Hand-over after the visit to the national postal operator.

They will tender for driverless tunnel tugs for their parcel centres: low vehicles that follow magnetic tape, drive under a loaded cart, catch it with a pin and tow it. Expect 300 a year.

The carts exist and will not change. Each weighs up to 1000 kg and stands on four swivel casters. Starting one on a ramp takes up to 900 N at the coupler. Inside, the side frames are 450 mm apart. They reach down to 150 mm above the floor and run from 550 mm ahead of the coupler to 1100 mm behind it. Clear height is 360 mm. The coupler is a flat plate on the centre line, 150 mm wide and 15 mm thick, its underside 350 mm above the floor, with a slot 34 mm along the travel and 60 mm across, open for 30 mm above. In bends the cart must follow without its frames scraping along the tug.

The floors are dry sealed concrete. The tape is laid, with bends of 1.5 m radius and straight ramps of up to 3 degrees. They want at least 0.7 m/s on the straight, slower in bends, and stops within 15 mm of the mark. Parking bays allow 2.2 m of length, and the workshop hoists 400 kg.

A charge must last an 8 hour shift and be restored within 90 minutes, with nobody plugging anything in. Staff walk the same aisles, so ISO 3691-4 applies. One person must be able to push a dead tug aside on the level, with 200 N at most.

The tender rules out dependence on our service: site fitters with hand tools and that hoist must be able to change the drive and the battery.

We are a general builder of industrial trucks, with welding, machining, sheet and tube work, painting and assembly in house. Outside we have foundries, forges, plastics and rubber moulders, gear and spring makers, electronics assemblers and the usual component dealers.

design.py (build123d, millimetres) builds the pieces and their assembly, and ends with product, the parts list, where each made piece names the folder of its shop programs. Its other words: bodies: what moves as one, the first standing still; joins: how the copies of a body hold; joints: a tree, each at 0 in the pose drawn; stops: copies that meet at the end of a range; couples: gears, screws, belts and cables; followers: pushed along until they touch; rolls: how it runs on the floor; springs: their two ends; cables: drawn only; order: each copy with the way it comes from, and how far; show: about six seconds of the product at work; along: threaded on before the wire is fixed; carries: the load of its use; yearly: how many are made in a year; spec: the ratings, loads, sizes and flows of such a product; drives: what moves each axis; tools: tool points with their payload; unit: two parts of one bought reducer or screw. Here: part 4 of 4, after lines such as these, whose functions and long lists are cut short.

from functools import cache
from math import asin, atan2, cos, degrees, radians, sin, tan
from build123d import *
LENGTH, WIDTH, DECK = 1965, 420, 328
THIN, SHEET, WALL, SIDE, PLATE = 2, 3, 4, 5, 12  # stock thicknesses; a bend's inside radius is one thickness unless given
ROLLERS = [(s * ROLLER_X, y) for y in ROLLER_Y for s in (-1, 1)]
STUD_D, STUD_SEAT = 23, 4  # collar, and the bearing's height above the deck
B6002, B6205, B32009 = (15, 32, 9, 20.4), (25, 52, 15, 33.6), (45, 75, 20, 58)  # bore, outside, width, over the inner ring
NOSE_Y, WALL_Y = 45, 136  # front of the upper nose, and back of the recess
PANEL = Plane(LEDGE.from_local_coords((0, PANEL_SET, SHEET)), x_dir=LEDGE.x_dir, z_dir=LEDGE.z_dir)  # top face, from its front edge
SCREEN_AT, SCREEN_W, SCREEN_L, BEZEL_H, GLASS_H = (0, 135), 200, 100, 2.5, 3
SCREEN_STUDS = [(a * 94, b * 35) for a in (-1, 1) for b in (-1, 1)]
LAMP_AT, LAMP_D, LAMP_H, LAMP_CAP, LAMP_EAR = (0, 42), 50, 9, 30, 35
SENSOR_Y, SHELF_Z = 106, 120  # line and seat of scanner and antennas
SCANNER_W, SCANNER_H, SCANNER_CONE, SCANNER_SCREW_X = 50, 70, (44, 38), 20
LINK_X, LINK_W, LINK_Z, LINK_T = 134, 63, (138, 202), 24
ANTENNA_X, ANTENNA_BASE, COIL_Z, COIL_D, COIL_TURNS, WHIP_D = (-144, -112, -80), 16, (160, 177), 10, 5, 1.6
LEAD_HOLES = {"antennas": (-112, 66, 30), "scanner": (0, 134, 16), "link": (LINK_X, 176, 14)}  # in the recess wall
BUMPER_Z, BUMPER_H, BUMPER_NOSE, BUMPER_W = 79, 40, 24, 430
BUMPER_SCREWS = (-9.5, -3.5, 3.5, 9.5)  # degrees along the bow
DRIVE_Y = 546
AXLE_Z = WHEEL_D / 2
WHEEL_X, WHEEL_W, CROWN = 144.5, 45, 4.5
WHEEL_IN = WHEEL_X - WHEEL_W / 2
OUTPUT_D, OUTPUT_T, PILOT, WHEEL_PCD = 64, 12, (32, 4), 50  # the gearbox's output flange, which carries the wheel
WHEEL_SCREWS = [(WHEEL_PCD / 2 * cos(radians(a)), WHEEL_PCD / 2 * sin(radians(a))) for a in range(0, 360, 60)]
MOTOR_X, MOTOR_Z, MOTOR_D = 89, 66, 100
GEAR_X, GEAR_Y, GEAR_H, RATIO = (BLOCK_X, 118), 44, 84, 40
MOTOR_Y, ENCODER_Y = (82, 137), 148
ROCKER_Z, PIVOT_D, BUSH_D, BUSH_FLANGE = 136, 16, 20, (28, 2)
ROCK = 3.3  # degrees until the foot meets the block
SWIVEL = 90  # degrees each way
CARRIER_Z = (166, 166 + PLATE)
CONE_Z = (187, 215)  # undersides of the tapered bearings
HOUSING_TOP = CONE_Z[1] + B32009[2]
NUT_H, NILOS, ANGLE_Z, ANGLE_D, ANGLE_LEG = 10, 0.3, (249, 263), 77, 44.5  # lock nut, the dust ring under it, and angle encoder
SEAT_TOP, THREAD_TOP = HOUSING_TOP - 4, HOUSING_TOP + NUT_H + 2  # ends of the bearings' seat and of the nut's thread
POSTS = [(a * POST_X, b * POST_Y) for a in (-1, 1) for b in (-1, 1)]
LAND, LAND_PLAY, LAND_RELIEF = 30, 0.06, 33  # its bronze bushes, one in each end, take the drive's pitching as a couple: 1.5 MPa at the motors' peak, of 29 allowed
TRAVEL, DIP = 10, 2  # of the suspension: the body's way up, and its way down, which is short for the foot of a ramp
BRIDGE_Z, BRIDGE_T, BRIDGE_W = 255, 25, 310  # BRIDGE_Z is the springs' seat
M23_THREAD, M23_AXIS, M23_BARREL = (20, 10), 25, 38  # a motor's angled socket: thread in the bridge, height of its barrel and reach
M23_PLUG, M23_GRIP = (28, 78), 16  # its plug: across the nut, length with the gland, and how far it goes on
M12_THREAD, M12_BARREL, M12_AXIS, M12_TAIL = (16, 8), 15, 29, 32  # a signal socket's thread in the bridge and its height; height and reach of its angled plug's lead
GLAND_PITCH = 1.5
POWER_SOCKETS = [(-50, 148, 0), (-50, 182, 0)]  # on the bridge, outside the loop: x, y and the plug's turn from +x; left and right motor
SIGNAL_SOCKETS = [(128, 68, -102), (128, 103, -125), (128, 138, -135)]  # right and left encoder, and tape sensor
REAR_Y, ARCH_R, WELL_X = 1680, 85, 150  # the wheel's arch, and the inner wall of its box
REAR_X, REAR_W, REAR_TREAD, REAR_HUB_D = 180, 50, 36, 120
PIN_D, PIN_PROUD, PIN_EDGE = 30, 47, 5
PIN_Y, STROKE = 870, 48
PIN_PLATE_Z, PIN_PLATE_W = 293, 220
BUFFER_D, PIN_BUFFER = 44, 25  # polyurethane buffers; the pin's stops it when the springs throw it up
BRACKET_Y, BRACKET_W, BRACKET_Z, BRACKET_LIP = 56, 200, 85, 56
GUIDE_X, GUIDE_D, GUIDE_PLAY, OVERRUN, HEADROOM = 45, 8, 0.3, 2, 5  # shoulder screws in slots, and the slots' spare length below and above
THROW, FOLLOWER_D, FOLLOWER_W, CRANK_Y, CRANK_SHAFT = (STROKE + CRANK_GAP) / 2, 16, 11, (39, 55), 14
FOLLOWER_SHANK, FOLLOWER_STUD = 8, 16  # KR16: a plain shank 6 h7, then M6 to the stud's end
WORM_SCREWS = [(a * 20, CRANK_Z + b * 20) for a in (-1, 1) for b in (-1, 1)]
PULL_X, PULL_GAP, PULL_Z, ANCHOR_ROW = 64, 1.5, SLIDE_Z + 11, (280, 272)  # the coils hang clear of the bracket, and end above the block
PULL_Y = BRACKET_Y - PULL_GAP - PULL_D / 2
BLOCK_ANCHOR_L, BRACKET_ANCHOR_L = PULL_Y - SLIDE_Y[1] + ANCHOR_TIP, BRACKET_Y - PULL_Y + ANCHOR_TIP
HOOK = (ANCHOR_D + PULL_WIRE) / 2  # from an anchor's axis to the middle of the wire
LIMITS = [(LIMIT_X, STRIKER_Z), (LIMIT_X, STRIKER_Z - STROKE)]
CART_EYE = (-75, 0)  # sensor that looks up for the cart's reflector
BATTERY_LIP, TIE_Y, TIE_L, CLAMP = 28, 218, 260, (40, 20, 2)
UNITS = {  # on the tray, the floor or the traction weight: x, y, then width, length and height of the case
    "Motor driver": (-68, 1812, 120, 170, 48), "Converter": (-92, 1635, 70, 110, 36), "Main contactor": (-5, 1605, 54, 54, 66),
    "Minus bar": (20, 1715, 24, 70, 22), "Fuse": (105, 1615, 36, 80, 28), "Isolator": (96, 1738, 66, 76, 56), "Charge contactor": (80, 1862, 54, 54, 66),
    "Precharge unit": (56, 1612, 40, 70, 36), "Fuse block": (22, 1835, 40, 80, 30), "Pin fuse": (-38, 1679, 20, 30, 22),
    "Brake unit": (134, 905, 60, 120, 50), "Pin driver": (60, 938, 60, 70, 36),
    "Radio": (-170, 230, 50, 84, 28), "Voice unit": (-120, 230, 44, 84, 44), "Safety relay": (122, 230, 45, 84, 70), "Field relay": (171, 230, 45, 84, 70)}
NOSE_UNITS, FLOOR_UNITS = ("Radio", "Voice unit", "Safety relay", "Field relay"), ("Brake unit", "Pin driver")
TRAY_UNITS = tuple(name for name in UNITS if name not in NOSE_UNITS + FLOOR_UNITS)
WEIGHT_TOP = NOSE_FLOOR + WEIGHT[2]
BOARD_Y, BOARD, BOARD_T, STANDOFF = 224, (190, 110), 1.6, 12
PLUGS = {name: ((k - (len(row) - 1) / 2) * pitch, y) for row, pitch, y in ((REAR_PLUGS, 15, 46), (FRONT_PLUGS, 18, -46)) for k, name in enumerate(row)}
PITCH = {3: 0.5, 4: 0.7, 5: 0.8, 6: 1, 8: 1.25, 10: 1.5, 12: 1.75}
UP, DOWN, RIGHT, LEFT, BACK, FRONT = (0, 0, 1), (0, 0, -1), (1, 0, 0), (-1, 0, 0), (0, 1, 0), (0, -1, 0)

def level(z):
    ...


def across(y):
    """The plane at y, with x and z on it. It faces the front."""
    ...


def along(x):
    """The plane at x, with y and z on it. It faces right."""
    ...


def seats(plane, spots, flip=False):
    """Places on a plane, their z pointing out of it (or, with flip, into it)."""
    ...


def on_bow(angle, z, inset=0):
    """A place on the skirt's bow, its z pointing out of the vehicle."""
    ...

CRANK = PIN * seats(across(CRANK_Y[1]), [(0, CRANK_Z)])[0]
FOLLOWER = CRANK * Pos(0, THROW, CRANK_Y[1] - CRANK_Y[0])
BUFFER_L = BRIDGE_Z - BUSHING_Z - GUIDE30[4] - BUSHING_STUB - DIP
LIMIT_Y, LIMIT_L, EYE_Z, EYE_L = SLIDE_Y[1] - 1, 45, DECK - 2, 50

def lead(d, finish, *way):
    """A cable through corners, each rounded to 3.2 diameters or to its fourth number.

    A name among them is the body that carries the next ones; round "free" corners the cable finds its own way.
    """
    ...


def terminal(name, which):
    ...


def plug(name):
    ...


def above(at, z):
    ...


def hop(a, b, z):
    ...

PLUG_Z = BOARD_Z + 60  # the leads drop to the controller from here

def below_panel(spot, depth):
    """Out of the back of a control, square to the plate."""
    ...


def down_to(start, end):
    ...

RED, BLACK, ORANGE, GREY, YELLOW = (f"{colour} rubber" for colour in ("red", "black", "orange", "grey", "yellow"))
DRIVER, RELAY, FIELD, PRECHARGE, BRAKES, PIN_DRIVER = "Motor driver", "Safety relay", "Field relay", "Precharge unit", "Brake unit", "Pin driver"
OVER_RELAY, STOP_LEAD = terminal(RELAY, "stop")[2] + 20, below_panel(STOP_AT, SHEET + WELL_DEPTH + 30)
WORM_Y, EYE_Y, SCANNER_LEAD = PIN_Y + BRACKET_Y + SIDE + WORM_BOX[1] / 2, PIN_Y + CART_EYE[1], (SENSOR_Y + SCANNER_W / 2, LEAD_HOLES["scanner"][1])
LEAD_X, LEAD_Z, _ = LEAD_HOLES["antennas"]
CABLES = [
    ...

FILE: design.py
    lead(5, GREY, *below_panel((PLUGS["screen"][0], SCREEN_AT[1]), 28), above(plug("screen"), PLUG_Z), plug("screen")),
    lead(4, BLACK, *down_to(below_panel(LAMP_AT, 20), plug("lamp"))),
    lead(4, YELLOW, *STOP_LEAD, above(terminal(RELAY, "stop"), STOP_LEAD[-1][2]), terminal(RELAY, "stop")),
    lead(4, GREY, (-3, *SCANNER_LEAD), (-3, WALL_Y + 16, SCANNER_LEAD[1]), (-3, WALL_Y + 16, PLUG_Z - 10), above(plug("scanner"), PLUG_Z - 10), plug("scanner")),
    lead(4, YELLOW, (3, *SCANNER_LEAD), (3, WALL_Y + 18, SCANNER_LEAD[1]), (3, WALL_Y + 18, PLUG_Z), above(terminal(FIELD, "scanner"), OVER_RELAY), terminal(FIELD, "scanner")),
    lead(4, GREY, (LINK_X, WALL_Y, LEAD_HOLES["link"][1]), (LINK_X, plug("link")[1], LEAD_HOLES["link"][1]), above(plug("link"), LEAD_HOLES["link"][1]), plug("link")),
    lead(4, YELLOW, tuple(on_bow(-6.5, BUMPER_Z).position), tuple(on_bow(-6.5, BUMPER_Z, 16).position), (LEAD_X + 5, WALL_Y - 14, LEAD_Z + 8), (LEAD_X + 5, WALL_Y + 20, LEAD_Z + 8),
         (LEAD_X + 5, WALL_Y + 20, 150), above(terminal(RELAY, "bumper"), OVER_RELAY), terminal(RELAY, "bumper")),
    lead(5, YELLOW, *hop(terminal(RELAY, "board"), plug("safety"), OVER_RELAY + 5)),
    lead(4, YELLOW, *hop(terminal(FIELD, "board"), plug("field"), OVER_RELAY - 3)),
    lead(4, GREY, *hop(terminal("Voice unit", "bus"), plug("voice"), PLUG_Z - 3)),
    lead(4, GREY, *hop(terminal("Radio", "bus"), plug("radio"), PLUG_Z - 16)),
    *[lead(3, BLACK, (x, SENSOR_Y, SHELF_Z - 12), (x, SENSOR_Y, LEAD_Z), (LEAD_X + 5 * k, WALL_Y - 16, LEAD_Z), (LEAD_X + 5 * k, WALL_Y + 18, LEAD_Z),
           (UNITS["Radio"][0] + 15 * k, WALL_Y + 18, WEIGHT_TOP + 16), (UNITS["Radio"][0] + 15 * k, UNITS["Radio"][1] - UNITS["Radio"][3] / 2, WEIGHT_TOP + 16)) for k, x in zip((-1, 0, 1), ANTENNA_X)],
]

# ================================================================ product
GREEN, ZINC, TREAD = "#4fd6b2 paint", "zinc steel", "#6b3a24 rubber"
S235, S355, C45, FREE_CUT, ACETAL = "mild steel S235", "structural steel S355", "steel C45", "free-cutting steel 11SMnPb30", "acetal (POM)"
GEARMOTOR = "brushless gear motor 48 V 550 W 4000 rpm, hypoid gearbox 40:1 with output flange 64 on tapered roller bearings for a wheel load of 4 kN, spring brake 24 V 1 N m, encoder 1024 ppr"
WORM_MOTOR = "worm gear motor 48 V 60 W 30 rpm 10 N m, self-locking, keyed shaft 14, two park switches"
ANGLE_ENCODER = "absolute hollow-shaft encoder, bore 38, 24 V CANopen, M12 socket"
SCREEN = "wide touchscreen 24 V 5 W RS-485 with cover glass"
LAMP = "LED dome lamp 50 mm 24 V 2 W"
BUMPER = "safety edge 40 x 70 EPDM with 8k2 end resistor, on a preformed aluminium rail"
CAM_FOLLOWER = "cam follower KR16 PP, needle bearing on an M6 stud"
PUSH_BUTTON = "stainless push button 22 mm 24 V 2 A"
CONE_BEARING = "tapered roller bearing 32009X 45 x 75 x 20"


def made(material, finish, *names, folder=None):
    return {name: {"folder": folder or name.lower().replace(" ", "_"), "material": material, "finish": finish} for name in names}


def standard(size, *names, **more):
    return {name: {"bought": size, **more} for name in names}


def bought(name, what, material, finish, grams, *threads, **more):
    return {name: {"bought": what, "material": material, "finish": finish, "grams": grams, **({"threads": list(threads)} if threads else {}), **more}}


def thread(male, d, at, length, pitch=None):
    """A thread that starts at a place and runs toward its -z."""
    return {"male": male, "d": d, "pitch": pitch or PITCH[d], "from": list(at.position), "to": list((at * Pos(0, 0, -length)).position)}


def signal_pair(name, contacts):
    mate = Pos(0, 0, M12_BARREL), M12_BARREL - 6, 1
    foot = thread(True, M12_THREAD[0], Pos(0, 0, 0), M12_THREAD[1], GLAND_PITCH)
    return {**bought(f"{name} socket", f"keyed M12 panel socket, {contacts}, on an M16 x 1.5 foot", "brass", "nickel", 20, foot, thread(True, 12, *mate)),
            **bought(f"{name} plug", f"keyed M12 plug, angled, {contacts}", "PA6", "black plastic", 22, thread(False, 12, *mate))}


def some(name, *numbers):
    """Copies by number: one number counts them from 1, two give the first and the last."""
    first, last = numbers if len(numbers) == 2 else (1, numbers[0] if numbers else 1)
    return [f"{name}-{k}" for k in range(first, last + 1)]


def nth(k, *names):
    return [f"{name}-{k}" for name in names]


def put(which, way=None, travel=40, **more):
    return {"put": which if isinstance(which, list) else [which], **({"from": list(way), "travel": travel} if way else {}), **more}


def group(name, *steps):
    return {"group": name, "steps": list(steps)}


def joined(how, first, *others):
    return [[first, other, how] for other in others]


def hinge(name, on, at, axis, **more):
    return {"name": name, "type": "hinge", "on": on, "moves": name, "at": list(at), "axis": list(axis), **more}


def back(way):
    return tuple(-v for v in way)


OUT, IN = tuple(PANEL.z_dir), tuple(-PANEL.z_dir)
SIDES = ((1, "left", LEFT), (2, "right", RIGHT))
ENDS = ((1, FRONT), (2, BACK))
GEARMOTOR_PARTS = ("Gear case", "Gear output", "Motor stator", "Motor rotor", "Motor brake", "Motor encoder")
CHANNELS = ("Left side-1", "Right side-1")
BULKHEADS = ("Front bulkhead-1", "Splash bulkhead-1", *some("Bulkhead", 2))
PIN_LOAD = 900  # N: 1000 kg rolling, starting and climbing 3 degrees

PIECES = {
    **made(S235, GREEN, "Floor plate", "Left side", "Right side", "Front bulkhead", "Splash bulkhead", "Bulkhead", "Tail plate", "Lid rail", "Bridge", "Bridge ledge", "Axle pad", "Cross bar", "Recess wall",
           "Wheel wall", "Wheel box", "Wheel cover", "Cover boss", "Drive lid", "Pin lid", "Battery lid", "Tail lid", "Nose band", "Nose top", "Nose base", "Skirt", "Skirt cover", "Skirt shelf"),
    **made(S235, "#3a3a3c paint", "Scanner hood", "Hood sill"),
    **made(S235, ZINC, "Carrier", "Rebound washer", "Pin plate", "Pin bracket", "Battery tray", "Battery clamp", "Electrics tray", "Axle stand", "Pin block", "Crank",
           "Pin cap", "Cable arm", "Sensor shield"),
    **made(S235, "#6a6a6a paint", "End plate", "Belly plate", "Traction weight"),

    **made(S235, ZINC, "Stub washer", folder="end_washer"),
    **made(S355, ZINC, "Axle block", "Swivel housing", "Pin housing", "Drive hub", "Rear hub"),
    **made(C45, "blackened steel", "Stub axle", "Swivel shaft"),
    **made("hardened shaft steel", "chrome", "Tow pin", "Post"),  # hardened, ground and plated as sold
    **made(FREE_CUT, "chrome", "Guide roller", "Roller stud"),
    **made("phosphor bronze", "bronze", "Rocker bush", "Wiper"),
    **made("spring steel", "blackened steel", "Suspension spring", "Pin spring"),
    **made("rubber", TREAD, "Drive tread"),
    **made("rubber", TREAD, "Rear tread"),
    **made("aluminium 5052-H32", "#6f7775 paint", "Control plate"),
    **made("stainless steel 304", "stainless steel", "Sensor guard", "Sensor arm"),
    **made(ACETAL, "black plastic", "Stop well", "Reader plate"),
    **made("phenolic laminate", "#4a2c1c plastic", "Charge block"),
    **made("copper", "copper", "Charge bar", "Contact sleeve"),
    **made("FR4", "green plastic", "Controller board"),
    **standard("ISO4762 M3x6", "Board screw"), **standard("ISO4762 M3x8", "Scanner screw"),
    **standard("ISO4762 M4x8", "Bumper screw", "Unit screw", "Brake unit screw", "Pin driver screw"), **standard("ISO4762 M4x10", "Nose unit screw"),
    **standard("ISO4762 M4x25", "Link screw", "Encoder screw", finish="blackened steel"),
    **standard("ISO4762 M5x10", "Shelf screw"), **standard("ISO4762 M5x12", "Nose screw", "Arm screw"),
    **standard("ISO4762 M6x8", "Battery tray screw", "Tray screw"), **standard("ISO4762 M6x12", "Bushing screw"), **standard("ISO4762 M6x16", "Bracket screw"), **standard("ISO4762 M6x20", "Striker"),
    **standard("ISO4762 M6x40", "Wheel screw"), **standard("ISO4762 M6x65", "Gear screw"),
    **standard("ISO4762 M8x20", "Post screw"), **standard("ISO4762 M8x22", "Housing screw"), **standard("ISO4762 M8x25", "End screw", "Pin plate screw"),
    **standard("ISO4762 M10x30", "Bridge screw"), **standard("ISO4762 M10x50", "Stand screw"), **standard("ISO4762 M12x16", "Stop screw"),
    **standard("ISO7380 M4x6", "Hood screw", finish="blackened steel"), **standard("ISO7380 M4x20", "Belly screw"), **standard("ISO7380 M4x30", "Guard screw"),
    **standard("ISO7380 M8x16", "Stub screw", "Weight screw"),
    **standard("ISO10642 M3x6", "Panel screw", finish="blackened steel"), **standard("ISO10642 M3x12", "Lamp screw", finish="blackened steel"), **standard("ISO10642 M4x12", "Pin motor screw"),
    **standard("ISO10642 M5x12", "Lid screw"), **standard("ISO10642 M5x25", "Charge block screw"), **standard("ISO10642 M6x35", "Contact screw", finish="brass"),
    **standard("ISO10642 M4x16", "Reader screw"), **standard("ISO10642 M4x40", "Fan screw"), **standard("ISO10642 M5x10", "Window screw"),
    **standard("ISO10642 M6x35", "Wiper screw"), **standard("ISO10642 M8x25", "Cover screw"),
    **standard("ISO4026 M4x6", "Hub set screw"), **standard("ISO4026 M4x8", "Arm set screw"), **standard("ISO4026 M5x10", "Crank set screw"), **standard("ISO4026 M8x12", "Pin set screw"),
    **standard("ISO4032 M3", "Screen nut", "Well nut", "Lamp nut"), **standard("ISO4032 M6", "Contact nut", finish="brass"),
    **standard("ISO4032 M8", "Antenna nut", "Rod nut"), **standard("ISO4035 M6", "Striker nut"), **standard("ISO4035 M8x1", "Limit nut"),
    **standard("ISO10511 M4", "Fan nut", "Reader nut"), **standard("ISO7040 M5", "Charge block nut"), **standard("ISO7040 M8", "Tie nut"),
    **standard("ISO7089 M5", "Nose washer", "Arm washer", "Charge block washer"), **standard("ISO7089 M6", "Bracket washer"), **standard("ISO7089 M10", "Bridge washer"),
    **standard("ISO2338 6x20", "Dowel", "Stand dowel"), **standard("ISO2338 12x24", "Bridge dowel"), **standard(f"ROD M8x{TIE_L}", "Tie rod"),
    **standard("CLINCH M5", "Wall nut", "Shelf nut"), **standard("STUD M3x10", "Well stud"),
    **standard("BEARING 6205", "Rear bearing inner", "Rear bearing outer"),
    **standard("BEARING 6002", "Roller bearing inner", "Roller bearing outer"),
    **bought("Swivel bearing inner", CONE_BEARING, "steel", "steel", 210), **bought("Swivel bearing outer", CONE_BEARING, "steel", "steel", 130),
    **bought("Swivel seal", "shaft seal DIN 3760 55 x 75 x 8", "rubber NBR", "black rubber", 30),
    **bought("Scraper ring", "metal-cased scraper ring 30 x 40 x 5", "rubber NBR", "black rubber", 9),
    **bought("Lock nut", "self-locking bearing nut KM9 M45 x 1.5", "steel", "steel", 120, thread(False, 45, Pos(0, 0, NUT_H), NUT_H, 1.5)),
    **bought("Dust ring", "Nilos ring 32009 XAV", "steel", ZINC, 6),
    **bought("Roller screw", "low-head socket screw DIN 7984 M8 x 30", "steel", ZINC, 14, thread(True, 8, Pos(0, 0, 0), 30)),
    **bought("Roller washer", "washer NF E 25-514 M, 8.4 x 18 x 1.5", "steel", ZINC, 2),
    **bought("Contact washer", "conical spring washer DIN 6796 M6", "spring steel", ZINC, 1.4),
    **bought("Standoff", f"hexagon standoff M3 x {STANDOFF}, male and female", "brass", "nickel", 2, thread(True, 3, Pos(0, 0, 0), 6), thread(False, 3, Pos(0, 0, STANDOFF), 7)),
    **bought("Post bushing", f"centre-flanged plain bearing unit 30 x 45 x 123 with two graphite-plugged bronze bushes {LAND} long", "bronze", "steel", 1000),
    **bought("Pin bushing", "self-aligning linear ball bushing 30 x 47 x 68", "steel", "steel", 270),
    **bought("Buffer", f"polyurethane buffer {BUFFER_D} x {BUFFER_L}, a push fit on 30", "TPU", "yellow rubber", 29),
    **bought("Pin buffer", f"polyurethane buffer {BUFFER_D} x {PIN_BUFFER}, a push fit on 30", "TPU", "yellow rubber", 24),
    **bought("Pivot screw", "shoulder screw ISO 7379 16 x 25 M12", "steel", "blackened steel", 88, thread(True, 12, Pos(0, 0, 0), 18)),
    **bought("Guide screw", "shoulder screw ISO 7379 8 x 25 M6", "steel", "blackened steel", 17, thread(True, 6, Pos(0, 0, 0), 11)),
    **bought("Key", "parallel key DIN 6885 B 5 x 5 x 14", "steel", "steel", 3),
    **bought("Circlip", "circlip DIN 472 52 x 2", "spring steel", "blackened steel", 8, flexible=True),
    **bought("Block anchor", f"grooved spring anchor post M4, {BLOCK_ANCHOR_L:g} long", "steel", ZINC, 2.4, thread(True, 4, Pos(0, 0, 0), 5)),
    **bought("Bracket anchor", f"grooved spring anchor post M4, {BRACKET_ANCHOR_L:g} long", "steel", ZINC, 3.7, thread(True, 4, Pos(0, 0, 0), 5)),
    **bought("Grommet", "open cable grommet 44 x 36 x 12", "rubber", "black rubber", 11), **bought("Rear grommet", "open cable grommet 44 x 36 x 5", "rubber", "black rubber", 7),
    **bought("Antenna grommet", "open cable grommet 30 x 24 x 4", "rubber", "black rubber", 4), **bought("Scanner grommet", "open cable grommet 16 x 11 x 4", "rubber", "black rubber", 2),
    **bought("Cable clamp", "stand-off cable clamp 22 on an M5 stud", "PA6", "black plastic", 6, thread(True, 5, Pos(0, 0, 0), 7)),
    **bought("Drive socket", "keyed M23 power socket, angled and rotatable, 6 contacts of 30 A, on an M20 x 1.5 foot", "zinc", "nickel", 85,
             thread(True, M23_THREAD[0], Pos(0, 0, 0), M23_THREAD[1], GLAND_PITCH), thread(True, 23, seats(along(M23_BARREL), [(0, M23_AXIS)])[0], M23_GRIP, 1)),
    **bought("Drive plug", "keyed M23 power plug, 6 contacts of 30 A, with a gland for 7.5 to 12", "zinc", "nickel", 130, thread(False, 23, Pos(0, 0, M23_GRIP), M23_GRIP, 1)),
    **signal_pair("Feedback", "17 contacts of 1.5 A"), **signal_pair("Tape", "5 contacts of 4 A"),
    **bought("Cable lug", "angled tube cable lug 16 mm2 M6", "copper", "nickel", 12),
    **bought("Gear case", GEARMOTOR, "aluminium", "#808080 paint", 1700),
    **bought("Gear output", GEARMOTOR, "steel", "steel", 900, *[thread(False, 6, at, OUTPUT_T - 1) for at in seats(level(WHEEL_IN), WHEEL_SCREWS)]),
    **bought("Motor stator", GEARMOTOR, "aluminium", "#808080 paint", 2100), **bought("Motor rotor", GEARMOTOR, "steel", "steel", 850),
    **bought("Motor brake", GEARMOTOR, "steel", "#505050 paint", 600), **bought("Motor encoder", GEARMOTOR, "ABS", "black plastic", 40), **bought("Motor bolt", GEARMOTOR, "steel", "chrome", 5),
    **bought("Pin motor", WORM_MOTOR, "aluminium", "#808080 paint", 1700, *[thread(False, 4, at, 10) for at in seats(across(0), WORM_SCREWS)]),
    **bought("Pin motor shaft", WORM_MOTOR, "steel", "steel", 56),
    **bought("Follower stud", CAM_FOLLOWER, "steel", "steel", 9, thread(True, 6, Pos(0, 0, -FOLLOWER_SHANK), FOLLOWER_STUD - FOLLOWER_SHANK)), **bought("Follower roller", CAM_FOLLOWER, "steel", "steel", 11),
    **bought("Angle encoder", ANGLE_ENCODER, "aluminium", "black paint", 220),
    **bought("Angle hub", ANGLE_ENCODER, "aluminium", "aluminium", 60, thread(False, 4, seats(along(25), [(0, ANGLE_Z[1] + 4)])[0], 6)),
    **bought("Tape sensor", "magnetic tape sensor, 8 points, 24 V CAN, IP65", "ABS", "black plastic", 160),
    **bought("Tag reader", "RFID tag reader 24 V RS-485", "ABS", "black plastic", 180),
    **bought("Limit switch", "inductive proximity sensor M8 x 1, 24 V PNP, 4 mm", "brass", "nickel", 25, thread(True, 8, Pos(0, 0, LIMIT_L), LIMIT_L, 1)),
    **bought("Cart sensor", "retro-reflective photo sensor M18 x 1, 24 V PNP", "PBT-GF30", "black plastic", 40, thread(True, 18, Pos(0, 0, EYE_L), EYE_L, 1)),
    **bought("Sensor nut", "panel nut M18 x 1", "brass", "nickel", 7, thread(False, 18, Pos(0, 0, 4), 4, 1)),
    **bought("Scanner", "laser scanner 24 V 4 W, 270 degrees, fields to 3 m, seven field sets chosen by three inputs", "PC", "#161616 plastic", 130,
             *[thread(False, 3, at, 7) for at in seats(level(0), [(s * SCANNER_SCREW_X, 0) for s in (-1, 1)], True)]),
    **bought("Optical link", "optical data link 24 V 2 W RS-485", "ABS", "#2c2c2e plastic", 110),
    **bought("Antenna", "coil whip antenna with M8 base", "steel", "black paint", 30, thread(True, 8, Pos(0, 0, 0), 12)),
    **bought("Bumper", BUMPER, "rubber EPDM", "#242424 rubber", 650),
    **bought("Bumper rail", BUMPER, "aluminium", "black paint", 190, *[thread(False, 4, on_bow(a, BUMPER_Z, -7), 7) for a in BUMPER_SCREWS]),
    **bought("Touchscreen", SCREEN, "ABS", "#46504e plastic", 450, *[thread(True, 3, at, 8) for at in seats(level(0), SCREEN_STUDS)]),
    **bought("Screen glass", SCREEN, "glass", "#55c0a2 glass", 150),
    **bought("Lamp", LAMP, "PC", "#9a9e9e plastic", 50),
    **bought("Lamp cap", LAMP, "stainless steel", "chrome", 10),
    **bought("Push button", PUSH_BUTTON, "stainless steel", "chrome", 40, thread(True, 22, Pos(0, 0, 0), 14, 1)),
    **bought("Release button", PUSH_BUTTON, "stainless steel", "chrome", 40, thread(True, 22, Pos(0, 0, 0), 14, 1)),
    **bought("Stop button", "emergency stop button 22 mm, two break contacts, 24 V 3 A", "PA6", "#b0202f plastic", 55, thread(True, 22, Pos(0, 0, 0), 14, 1)),
    **bought("Button nut", "panel nut M22 x 1", "brass", "nickel", 4, thread(False, 22, Pos(0, 0, 3), 3, 1)),
    **bought("Stop nut", "panel nut M22 x 1", "brass", "nickel", 4, thread(False, 22, Pos(0, 0, 3), 3, 1)),
    **bought("Release nut", "panel nut M22 x 1", "brass", "nickel", 4, thread(False, 22, Pos(0, 0, 3), 3, 1)),
    **bought("Battery", "lithium iron phosphate battery pack 48 V 70 Ah with BMS protection, thermistors and CAN", "steel", "#27425f paint", 40000),
    **bought("Motor driver", "two-channel brushless motor driver 48 V, 2 x 15 A, 30 A peak, quick-stop input, two STO inputs, torque limits set over CAN, holding switch for the brakes", "aluminium", "black paint", 1300),
    **bought("Converter", "DC converter 48 V to 24 V 240 W with a second output fused at 1 A", "aluminium", "aluminium", 550),
    **bought("Main contactor", "DC contactor 48 V 100 A with mirror contact, coil 24 V 4 W", "PA6", "black plastic", 420),
    **bought("Precharge unit", "precharge module 48 V, relay and 22 ohm resistor, with a 24 V output for the contactor", "aluminium", "aluminium", 160),
    **bought("Fuse block", "covered fuse block 58 V, two inputs through diodes, fuses of 7.5 A and 3 A", "PA6", "black plastic", 110),
    **bought("Brake unit", "brake release unit 24 V 2 A with its own standby battery and charger", "ABS", "grey plastic", 600),
    **bought("Charge contactor", "DC contactor 48 V 100 A, coil 24 V 4 W", "PA6", "black plastic", 400),
    **bought("Minus bar", "covered terminal bar 150 A", "PA6", "black plastic", 120),
    **bought("Fuse", "fuse 100 A 58 V in a covered holder", "PA6", "black plastic", 90),
    **bought("Pin fuse", "blade fuse 5 A 58 V in a covered holder", "PA6", "black plastic", 20),
    **bought("Pin driver", "DC motor driver 48 V 5 A with soft start, current limit, stall cut-out, braking, isolated run input and fault contact", "aluminium", "black paint", 180),
    **bought("Isolator", "battery isolator switch 48 V 150 A with extension shaft and recessed knob", "PA6", "red plastic", 380),
    **bought("Radio", "radio modem, 433 MHz and Wi-Fi, 24 V 3 W RS-485", "aluminium", "#27425f paint", 200),
    **bought("Safety relay", "two-channel safety relay 24 V for stop button and 8k2 edge, manual reset, contactor monitoring, three instant and four off-delayed force-guided contacts", "PA6", "yellow plastic", 350),
    **bought("Field relay", "two-channel safety relay 24 V for a scanner, automatic reset after 2 s, two instant and three off-delayed force-guided contacts", "PA6", "yellow plastic", 320),
    **bought("Voice unit", "voice alarm with speaker 24 V 5 W RS-485", "ABS", "black plastic", 180),
    **bought("Fan", "fan 80 x 25, 24 V 2 W", "PBT-GF30", "black plastic", 85),
    **bought("Fan guard", "wire finger guard for an 80 mm fan", "steel", "chrome", 15),
}
PIECES["Bridge"]["threads"] = [thread(False, d, Pos(x, y, BRIDGE_T), BRIDGE_T, GLAND_PITCH) for d, spots in ((M23_THREAD[0], POWER_SOCKETS), (M12_THREAD[0], SIGNAL_SOCKETS)) for x, y, _ in spots]
PIECES["Pin plate"]["threads"] = [thread(False, 18, Pos(*CART_EYE, PLATE), PLATE, 1)]
PIECES["Pin bracket"]["threads"] = [thread(False, 8, at, SIDE, 1) for at in seats(across(BRACKET_Y), LIMITS)]
PIECES["Swivel shaft"]["threads"] = [thread(True, B32009[0], Pos(0, 0, THREAD_TOP), THREAD_TOP - HOUSING_TOP, 1.5)]

BODIES = {
    "frame": ["Floor plate-1"],
    "carrier": [*nth(1, "Carrier", "Swivel housing", "Swivel seal", "Angle encoder"), *some("Post bushing", 4), *some("Bushing screw", 16), *some("Housing screw", 6),
                *some("Swivel bearing outer", 2), *some("Encoder screw", 2)],
    "swivel": [*nth(1, "Swivel shaft", "Stop screw", "Dust ring", "Lock nut", "Angle hub", "Hub set screw", "Cable arm", "Arm set screw"), "Cable clamp-2", *some("Swivel bearing inner", 2), *some("Pivot screw", 2)],
    "drive box": [*nth(1, "Axle block", "Belly plate", "Sensor arm", "Sensor shield", "Tape sensor", "Sensor guard"), *some("Dowel", 4), *some("End screw", 8), *some("Belly screw", 8), *some("Gear screw", 8),
                  *some("Motor bolt", 6), *[c for k in (1, 2) for c in nth(k, "End plate", "Rocker bush", "Gear case", "Motor stator", "Motor brake", "Motor encoder", "Arm washer", "Arm screw", "Guard screw")]],
    **{f"{hand} wheel": [*nth(k, "Gear output", "Drive hub", "Drive tread"), *some("Wheel screw", 6 * k - 5, 6 * k)] for k, hand, _ in SIDES},
    **{f"{hand} rotor": nth(k, "Motor rotor") for k, hand, _ in SIDES},
    **{f"{hand} rear wheel": [*nth(k, "Rear hub", "Rear tread", "Circlip"), *some("Rear bearing outer", 2 * k - 1, 2 * k)] for k, hand, _ in SIDES},
    "pin crank": nth(1, "Pin motor shaft", "Key", "Crank", "Crank set screw", "Follower stud"),
    "crank roller": ["Follower roller-1"],
    "tow pin": [*nth(1, "Tow pin", "Pin block", "Pin buffer", "Pin set screw", "Striker", "Striker nut"), *some("Guide screw", 2), *some("Block anchor", 2)],
    **{f"roller {k}": nth(k, "Guide roller", "Roller bearing outer") for k in range(1, len(ROLLERS) + 1)},
}

JOINS = [
    # MIG fillets, the rails stitched from below; the seams of the nose are ground flush. In running gear, pin unit and traction weight, all screws get thread locker.
    *[join for side in CHANNELS for join in joined("weld", side, "Floor plate-1", "Tail plate-1", "Recess wall-1", *BULKHEADS)],
    *joined("weld", "Floor plate-1", "Tail plate-1", "Axle pad-1", *BULKHEADS[1:]),
    *[join for rail, side in zip(some("Lid rail", 2), CHANNELS) for join in joined("weld", rail, side, *BULKHEADS)],
    *[join for k, side in enumerate(CHANNELS, 1) for join in joined("weld", f"Wheel box-{k}", f"Wheel wall-{k}", "Floor plate-1", side) + joined("weld", f"Wheel wall-{k}", "Floor plate-1")],
    *[[*nth(k, "Wheel cover", "Cover boss"), "weld"] for k in (1, 2)],
    *[[f"Bridge ledge-{k}", BULKHEADS[k - 1], "weld"] for k in (1, 2)], *joined("weld", "Recess wall-1", BULKHEADS[0]),
    *[[f"Cross bar-{k}", BULKHEADS[k], "weld"] for k in (1, 2)],
    *joined("weld", "Nose band-1", "Nose top-1", "Nose base-1"), *joined("weld", "Skirt-1", "Skirt cover-1", "Skirt shelf-1"), *joined("weld", "Scanner hood-1", "Hood sill-1"),
    *[[name, BULKHEADS[k // 2], "snap"] for k, name in enumerate(some("Grommet", 4) + some("Rear grommet", 4))], *[[f"{name} grommet-1", "Recess wall-1", "snap"] for name in ("Antenna", "Scanner")],
    *joined("press", "Recess wall-1", *some("Wall nut", 4)), *joined("press", "Skirt shelf-1", *some("Shelf nut", 4)), *joined("press", "Control plate-1", *some("Well stud", 3)),
    *[[*nth(k, a, b), "press"] for k in range(1, 5) for a, b in (("Guide roller", "Roller bearing outer"), ("Post", "Buffer"))],
    *joined("press", "Swivel housing-1", "Swivel seal-1", *some("Swivel bearing outer", 2)), *joined("press", "Swivel shaft-1", *some("Swivel bearing inner", 2)),
    *joined("press", "Axle block-1", *some("Dowel", 4)), *joined("press", "Axle pad-1", *some("Stand dowel", 4)),
    *joined("press", "Bridge-1", *some("Post", 4), *some("Bridge dowel", 2)), *joined("press", "Tow pin-1", "Pin buffer-1"), *joined("press", "Charge block-1", *some("Contact sleeve", 4)),
    *[[*nth(k, "End plate", "Rocker bush"), "press"] for k in (1, 2)], *joined("press", "Wiper-1", "Scraper ring-1"), *joined("press", "Lamp-1", "Lamp cap-1"),
    *[join for k in (1, 2) for join in joined("press", f"Rear hub-{k}", *some("Rear bearing outer", 2 * k - 1, 2 * k))],
    *[[*nth(k, "Circlip", "Rear hub"), "snap"] for k in (1, 2)],
    *[[*nth(k, f"{kind} tread", f"{kind} hub"), "overmould"] for k in (1, 2) for kind in ("Drive", "Rear")],
]

JOINTS = [
    {"name": "suspension", "type": "slide", "on": "frame", "moves": "carrier", "at": [0, DRIVE_Y, CARRIER_Z[1]], "axis": list(UP), "range": [-TRAVEL, DIP]},
    hinge("swivel", "carrier", (0, DRIVE_Y, CONE_Z[1]), UP, range=[-SWIVEL, SWIVEL]),
    {**hinge("rocker", "swivel", (0, DRIVE_Y, ROCKER_Z), BACK, range=[-ROCK, ROCK]), "moves": "drive box"},
    *[hinge(f"{hand} wheel", "drive box", (way[0] * WHEEL_X, DRIVE_Y, AXLE_Z), RIGHT) for _, hand, way in SIDES],
    *[hinge(f"{hand} rotor", "drive box", (way[0] * MOTOR_X, DRIVE_Y + way[0] * MOTOR_Y[0], MOTOR_Z), BACK) for _, hand, way in SIDES],
    *[hinge(f"{hand} rear wheel", "frame", (way[0] * REAR_X, REAR_Y, AXLE_Z), RIGHT) for _, hand, way in SIDES],
    hinge("pin crank", "frame", CRANK.position, BACK),
    hinge("crank roller", "pin crank", (FOLLOWER * Pos(0, 0, 2 + FOLLOWER_W / 2)).position, BACK),
    {"name": "tow pin", "type": "slide", "on": "frame", "moves": "tow pin", "at": [0, PIN_Y, PIN_PLATE_Z], "axis": list(UP), "range": [-STROKE - OVERRUN, 0]},
    *[hinge(f"roller {k + 1}", "frame", (x, y, DECK + STUD_SEAT + B6002[2] / 2), UP) for k, (x, y) in enumerate(ROLLERS)],
]

ORDER = [
    # frame
    *[group(f"bay wall {k}", put(BULKHEADS[k - 1]), put(f"Bridge ledge-{k}", back(way), 20)) for k, way in ENDS],
    put("Floor plate-1"), put("Axle pad-1", UP, 20), put("@bay wall 2", UP, 30), put(list(BULKHEADS[2:]), UP, 30), put(some("Cross bar", 2), UP, 70), put(some("Lid rail", 2), UP), put("@bay wall 1", FRONT, 60),
    *[step for k, _, way in SIDES for step in (put(f"Wheel wall-{k}", way, 70), put(f"Wheel box-{k}", way, 70))],
    put(CHANNELS[0], LEFT, 60), put(CHANNELS[1], RIGHT, 60), put("Tail plate-1", BACK),
    group("recess wall", put("Recess wall-1"), put(some("Wall nut", 4), DOWN, 15)), put("@recess wall", FRONT, 230),
    put(some("Grommet", 4) + some("Rear grommet", 4) + nth(1, "Antenna grommet", "Scanner grommet"), FRONT, 25),
    # lower nose
    put("Optical link-1", FRONT), put(some("Link screw", 4), FRONT),
    group("shelf", put("Skirt shelf-1"), put(some("Shelf nut", 4), FRONT, 15)),
    group("lower nose", put("Skirt-1"), put("@shelf", BACK, 120), put("Skirt cover-1", UP),
          put(nth(1, "Bumper", "Bumper rail"), FRONT, 60), *[put(f"Bumper screw-{k + 1}", tuple((on_bow(a, 0, 1).position - on_bow(a, 0).position)), 20) for k, a in enumerate(BUMPER_SCREWS)],
          put("Scanner-1", UP, 50), put(some("Scanner screw", 2), DOWN, 20), put(some("Antenna", 3), UP, 50), put(some("Antenna nut", 3), DOWN, 20)),
    put("@lower nose", FRONT, 120), put(some("Shelf screw", 4), path=[[0, 50, 0], [0, 0, 250]]),
    group("hood", put("Scanner hood-1"), put("Hood sill-1", FRONT)), put("@hood", FRONT, 120), put(some("Hood screw", 4), FRONT, 20),
    put("Traction weight-1", UP, 300), put(some("Weight screw", 4), DOWN, 25), put(some("Standoff", 6), UP, 20),
    put("Controller board-1", UP, 300), put(some("Board screw", 6), UP, 20), put(nth(1, *NOSE_UNITS), UP, 300), put(some("Nose unit screw", 2 * len(NOSE_UNITS)), UP, 20),
    # drive unit
    group("bridge", put("Bridge-1"), put(some("Post", 4), DOWN, 30), put(some("Post screw", 4), UP), put(some("Buffer", 4), DOWN, 175), put(some("Bridge dowel", 2), UP, 20),
          put(some("Drive socket", 2) + some("Feedback socket", 2) + some("Tape socket"), UP, 20)),
    put("@bridge", DOWN, 310), put(some("Bridge washer", 4), UP, 20), put(some("Bridge screw", 4), UP),
    *[group(f"end {k}", put(f"End plate-{k}"), put(f"Rocker bush-{k}", back(way), 20)) for k, way in ENDS],
    *[group(f"{hand} drive wheel", put(f"Drive hub-{k}"), put(f"Drive tread-{k}", in_place="poured")) for k, hand, _ in SIDES],
    group("swivel shaft", put("Swivel shaft-1"), put("Stop screw-1", UP, 130)),
    group("swivel", put("Swivel housing-1"), put(nth(1, "Swivel bearing inner", "Swivel bearing outer"), DOWN),
          put("Swivel seal-1", DOWN, 20), put("Carrier-1", DOWN, 20), put(some("Housing screw", 6), UP), put("@swivel shaft", DOWN, 130),
          put(nth(2, "Swivel bearing inner", "Swivel bearing outer"), UP, 70), put("Dust ring-1", UP, 60), put("Lock nut-1", UP, 60),
          put(nth(1, "Angle encoder", "Angle hub"), UP, 60), put(some("Encoder screw", 2), UP), put("Hub set screw-1", RIGHT, 20),
          put("Cable arm-1", UP, 20), put("Arm set screw-1", RIGHT, 20), put("Cable clamp-2", UP, 20)),
    group("drive unit", put("Axle block-1"), put("Belly plate-1", DOWN, 20),
          *[step for k, way in ENDS for step in (put(some("Dowel", 2 * k - 1, 2 * k), way, 20), put(f"@end {k}", way, 25), put(some("End screw", 4 * k - 3, 4 * k), way), put(some("Belly screw", 4 * k - 3, 4 * k), way))],
          *[step for k, hand, way in SIDES for step in (put(nth(k, *GEARMOTOR_PARTS) + some("Motor bolt", 3 * k - 2, 3 * k), way, 130), put(some("Gear screw", 4 * k - 3, 4 * k), way, 80),
                                                        put(f"@{hand} drive wheel", way, 50), put(some("Wheel screw", 6 * k - 5, 6 * k), way, 55))],
          put("Sensor arm-1", FRONT), put(some("Arm washer", 2), FRONT, 20), put(some("Arm screw", 2), FRONT, 20), put("Sensor shield-1", FRONT), put("Tape sensor-1", FRONT), put("Sensor guard-1", FRONT), put(some("Guard screw", 2), FRONT),
          put("@swivel", UP, 60), *[put(f"Pivot screw-{k}", way, 45) for k, way in ENDS], put(some("Suspension spring", 4), UP, 60)),
    put("@drive unit", DOWN, 280), put(some("Post bushing", 4), DOWN, 140), put(some("Bushing screw", 16), DOWN, 25), put(some("Rebound washer", 4), DOWN, 20), put(some("Post screw", 5, 8), DOWN),
    put("Cable clamp-1", UP, 20), put(some("Drive plug", 2), RIGHT, 20), put(some("Feedback plug", 2) + some("Tape plug"), UP, 20),
    # rear wheels
    *[group(f"{hand} stand", put(f"Axle stand-{k}"), put(f"Stub axle-{k}", way, 60), put(f"Stub washer-{k}", back(way), 20), put(f"Stub screw-{k}", back(way))) for k, hand, way in SIDES],
    *[group(f"{hand} cover", put(f"Cover boss-{k}"), put(f"Wheel cover-{k}", way, 15)) for k, hand, way in SIDES],
    *[group(f"{hand} rear wheel", put(f"Rear hub-{k}"), put(f"Rear tread-{k}", in_place="poured"), *[put(nth(n, "Rear bearing inner", "Rear bearing outer"), back(way), 50) for n in (2 * k - 1, 2 * k)],
            put(f"Circlip-{k}", back(way), 20)) for k, hand, way in SIDES],
    *[step for k, hand, way in SIDES for step in (put(f"@{hand} stand", path=[[-70 * way[0], 0, 0], [0, 0, 300]]), put(some("Stand dowel", 2 * k - 1, 2 * k), DOWN, 30), put(some("Stand screw", 2 * k - 1, 2 * k), UP, 70),
                                                  put(f"@{hand} rear wheel", way, 70), put(f"@{hand} cover", way, 25), put(f"Cover screw-{k}", way))],
    # pin unit
    group("reader", put("Reader plate-1"), put("Tag reader-1", UP), put(some("Reader screw", 2), DOWN, 20), put(some("Reader nut", 2), UP, 20)),
    put("@reader", DOWN, 50), put(some("Window screw", 4), DOWN, 20), put("Brake unit-1", path=[[-60, 0, 0], [0, 0, 300]]), put(some("Brake unit screw", 2), UP, 20),
    put("Pin driver-1", UP, 300), put(some("Pin driver screw", 2), UP, 20),
    group("striker", put("Striker-1"), put("Striker nut-1", LEFT, 20)),
    group("pin block", put("Pin block-1"), put("@striker", RIGHT, 20), put(some("Block anchor", 2), BACK, 15), put("Tow pin-1", UP), put("Pin set screw-1", FRONT, 25), put("Pin buffer-1", UP, 220)),
    group("wiper", put("Wiper-1"), put("Scraper ring-1", UP, 20)),
    group("pin unit", put("Pin plate-1"), put("Cart sensor-1", UP, 50), put("Sensor nut-1", UP),
          put("Pin bracket-1", DOWN, 20), put(some("Bracket washer", 4), DOWN, 25), put(some("Bracket screw", 4), DOWN, 25), put(nth(1, "Pin motor", "Pin motor shaft"), BACK), put(some("Pin motor screw", 4), FRONT, 20),
          put("Key-1", RIGHT, 15), put("Crank-1", path=[[0, -16, 0], [0, 0, -100]]), put("Crank set screw-1", DOWN, 20), put(nth(1, "Follower stud", "Follower roller"), FRONT, 20),
          put("Pin housing-1", UP, 130), put("Pin bushing-1", UP, 140), put("@wiper", UP, 70), put("Pin cap-1", UP, 20), put(some("Wiper screw", 4), UP),
          put(some("Bracket anchor", 2), FRONT, 15), put(some("Limit switch", 2), BACK), put(some("Limit nut", 2), BACK),
          put("@pin block", DOWN, 300), put(some("Guide screw", 2), BACK, 45), put("Pin spring-1", LEFT, 60), put("Pin spring-2", FRONT, 120)),
    put("@pin unit", UP, 280), put(some("Pin plate screw", 4), UP),
    # electrics
    group("contacts", put("Charge block-1"), put(some("Contact sleeve", 4), LEFT, 20), put(some("Charge bar", 2), RIGHT, 20), put(some("Contact screw", 4), RIGHT),
          put(some("Cable lug", 2), LEFT, 25), put(some("Contact washer", 4), LEFT, 35), put(some("Contact nut", 4), LEFT, 35)),
    put("@contacts", path=[[-100, 0, 0], [0, 0, 230]]), put(some("Charge block screw", 4), RIGHT), *[put(some(f"Charge block {name}", 4), path=[[-80, 0, 0], [0, 0, 230]]) for name in ("washer", "nut")],
    group("tray", put("Electrics tray-1"), put(nth(1, *TRAY_UNITS), UP), put(some("Unit screw", 2 * len(TRAY_UNITS)), UP, 20)),
    put("@tray", UP, 300), put(some("Tray screw", 4), UP, 20), put("Fan-1", UP, 150), put("Fan guard-1", UP, 150), put(some("Fan screw", 4), BACK, 45), put(some("Fan nut", 4), FRONT, 20),
    put("Release button-1", BACK), put("Release nut-1", FRONT),
    # upper nose
    group("upper nose", put("Nose band-1"), put("Nose base-1", DOWN, 20), put("Nose top-1", UP)),
    put("@upper nose", UP, 130), put(some("Nose washer", 4), UP, 20), put(some("Nose screw", 4), UP, 20),
    group("panel", put("Control plate-1"), put(some("Well stud", 3), OUT, 20), put("Stop well-1", IN, 20), put(some("Well nut", 3), IN, 20), put("Stop button-1", OUT, 60), put("Stop nut-1", IN),
          put(some("Push button", 2), OUT), put(some("Button nut", 2), IN), put(nth(1, "Touchscreen", "Screen glass"), OUT), put(some("Screen nut", 4), IN, 30),
          put(nth(1, "Lamp", "Lamp cap"), IN, 30), put(some("Lamp screw", 2), OUT, 20), put(some("Lamp nut", 2), IN, 25)),
    put("@panel", OUT, 80), put(some("Panel screw", 6), OUT, 15),
    # battery, lids and rollers
    put("Battery tray-1", UP, 300), put(some("Battery tray screw", 4), UP, 20), put(some("Tie rod", 2), UP, 20), put(some("Rod nut", 2), UP, 280),
    put("Battery-1", UP, 300), put("Battery clamp-1", UP, 70), put(some("Tie nut", 2), UP, 30),
    put(nth(1, "Drive lid", "Pin lid", "Battery lid", "Tail lid"), UP, 60), put(some("Lid screw", 16), UP, 20),
    *[group(f"roller {k}", put(f"Guide roller-{k}"), put(nth(k, "Roller bearing inner", "Roller bearing outer"), DOWN, 20), put(f"Roller stud-{k}", DOWN, 20)) for k in range(1, 5)],
    *[put(f"@roller {k}", UP, 20) for k in range(1, 5)], put(some("Roller washer", 4), UP, 20), put(some("Roller screw", 4), UP),
]

product = {
    "name": "Tunnel tug AGV, 1000 kg",
    "yearly": 300,
    "pieces": PIECES,
    "bodies": BODIES,
    "joins": JOINS,
    "joints": JOINTS,
    "stops": [
        {"joint": "suspension", "at": DIP, "between": ["Post bushing-1", "Buffer-1"]}, {"joint": "suspension", "at": -TRAVEL, "between": ["Post bushing-1", "Rebound washer-1"]},
        *[{"joint": "swivel", "at": s * SWIVEL, "between": ["Stop screw-1", "Carrier-1"]} for s in (-1, 1)],
        *[{"joint": "rocker", "at": s * ROCK, "between": ["Axle block-1", "Swivel shaft-1"]} for s in (-1, 1)],
        {"joint": "tow pin", "at": 0, "between": ["Pin buffer-1", "Pin housing-1"]}, {"joint": "tow pin", "at": -STROKE - OVERRUN, "between": ["Guide screw-1", "Pin bracket-1"]},
    ],
    "couples": [{"follows": f"{hand} rotor", "drive": f"{hand} wheel", "ratio": RATIO, "between": nth(k, "Motor rotor", "Gear output"), "unit": True} for k, hand, _ in SIDES],
    "followers": [{"joint": "tow pin", "between": ["Pin block-1", "Follower roller-1"], "toward": 1}],  # the limit switches are inductive: the striker's head passes them at 2.5 mm
    "springs": [
        *[{"copy": f"Suspension spring-{k + 1}", "from": ["frame", [x, DRIVE_Y + y, BRIDGE_Z]], "to": ["carrier", [x, DRIVE_Y + y, CARRIER_Z[1]]]} for k, (x, y) in enumerate(POSTS)],
        *[{"copy": f"Pin spring-{k}", "from": ["frame", [s * PULL_X, PIN_Y + PULL_Y, ANCHOR_ROW[0] + HOOK]], "to": ["tow pin", [s * PULL_X, PIN_Y + PULL_Y, PULL_Z - HOOK]]}
          for k, s in ((1, -1), (2, 1))],
    ],
    "drives": [
        *[{"joint": f"{hand} wheel", "by": nth(k, "Motor stator", "Motor rotor"), "rated": 44, "peak": 88, "speed": 600, "brake": True} for k, hand, _ in SIDES],  # 1.31 N m x 40 x 0.85
        {"joint": "pin crank", "by": nth(1, "Pin motor", "Pin motor shaft"), "rated": 10, "peak": 20, "speed": 180, "brake": True},
    ],
    "tools": [{"on": "Tow pin-1", "at": [0, PIN_Y, DECK + PIN_PROUD], "payload_kg": 0}],  # it tows 1000 kg, which stand on their own casters; their pull is under carries
    "carries": [{"on": ["Tow pin-1"], "newtons": PIN_LOAD, "way": list(BACK)}],
    "rolls": {"along": list(FRONT), "wheels": [[f"{hand} {kind}", f"{tread} tread-{k}"] for k, hand, _ in SIDES for kind, tread in (("wheel", "Drive"), ("rear wheel", "Rear"))]},
    "cables": CABLES,
    "order": ORDER,
    "show": [
        {"move": {"swivel": 50}, "seconds": 0.6},
        {"move": {"swivel": -50}, "seconds": 0.9},
        {"move": {"swivel": 0}, "seconds": 0.5},
        {"move": {"pin crank": 180}, "seconds": 1},
        {"move": {"roll": 500}, "seconds": 1},
        {"move": {"pin crank": 360}, "seconds": 1},
        {"move": {"roll": 1200}, "seconds": 1.3},
    ],
    "spec": {"size": [LENGTH, BUMPER_W, DECK + PIN_PROUD], "grams": 320000, "volts": 48, "watts": 380, "run_hours": 8,
             "loads": [{"on": "Tow pin-1", "newtons": PIN_LOAD, "way": list(BACK), "at": [0, PIN_Y, DECK + 30]}]},
}
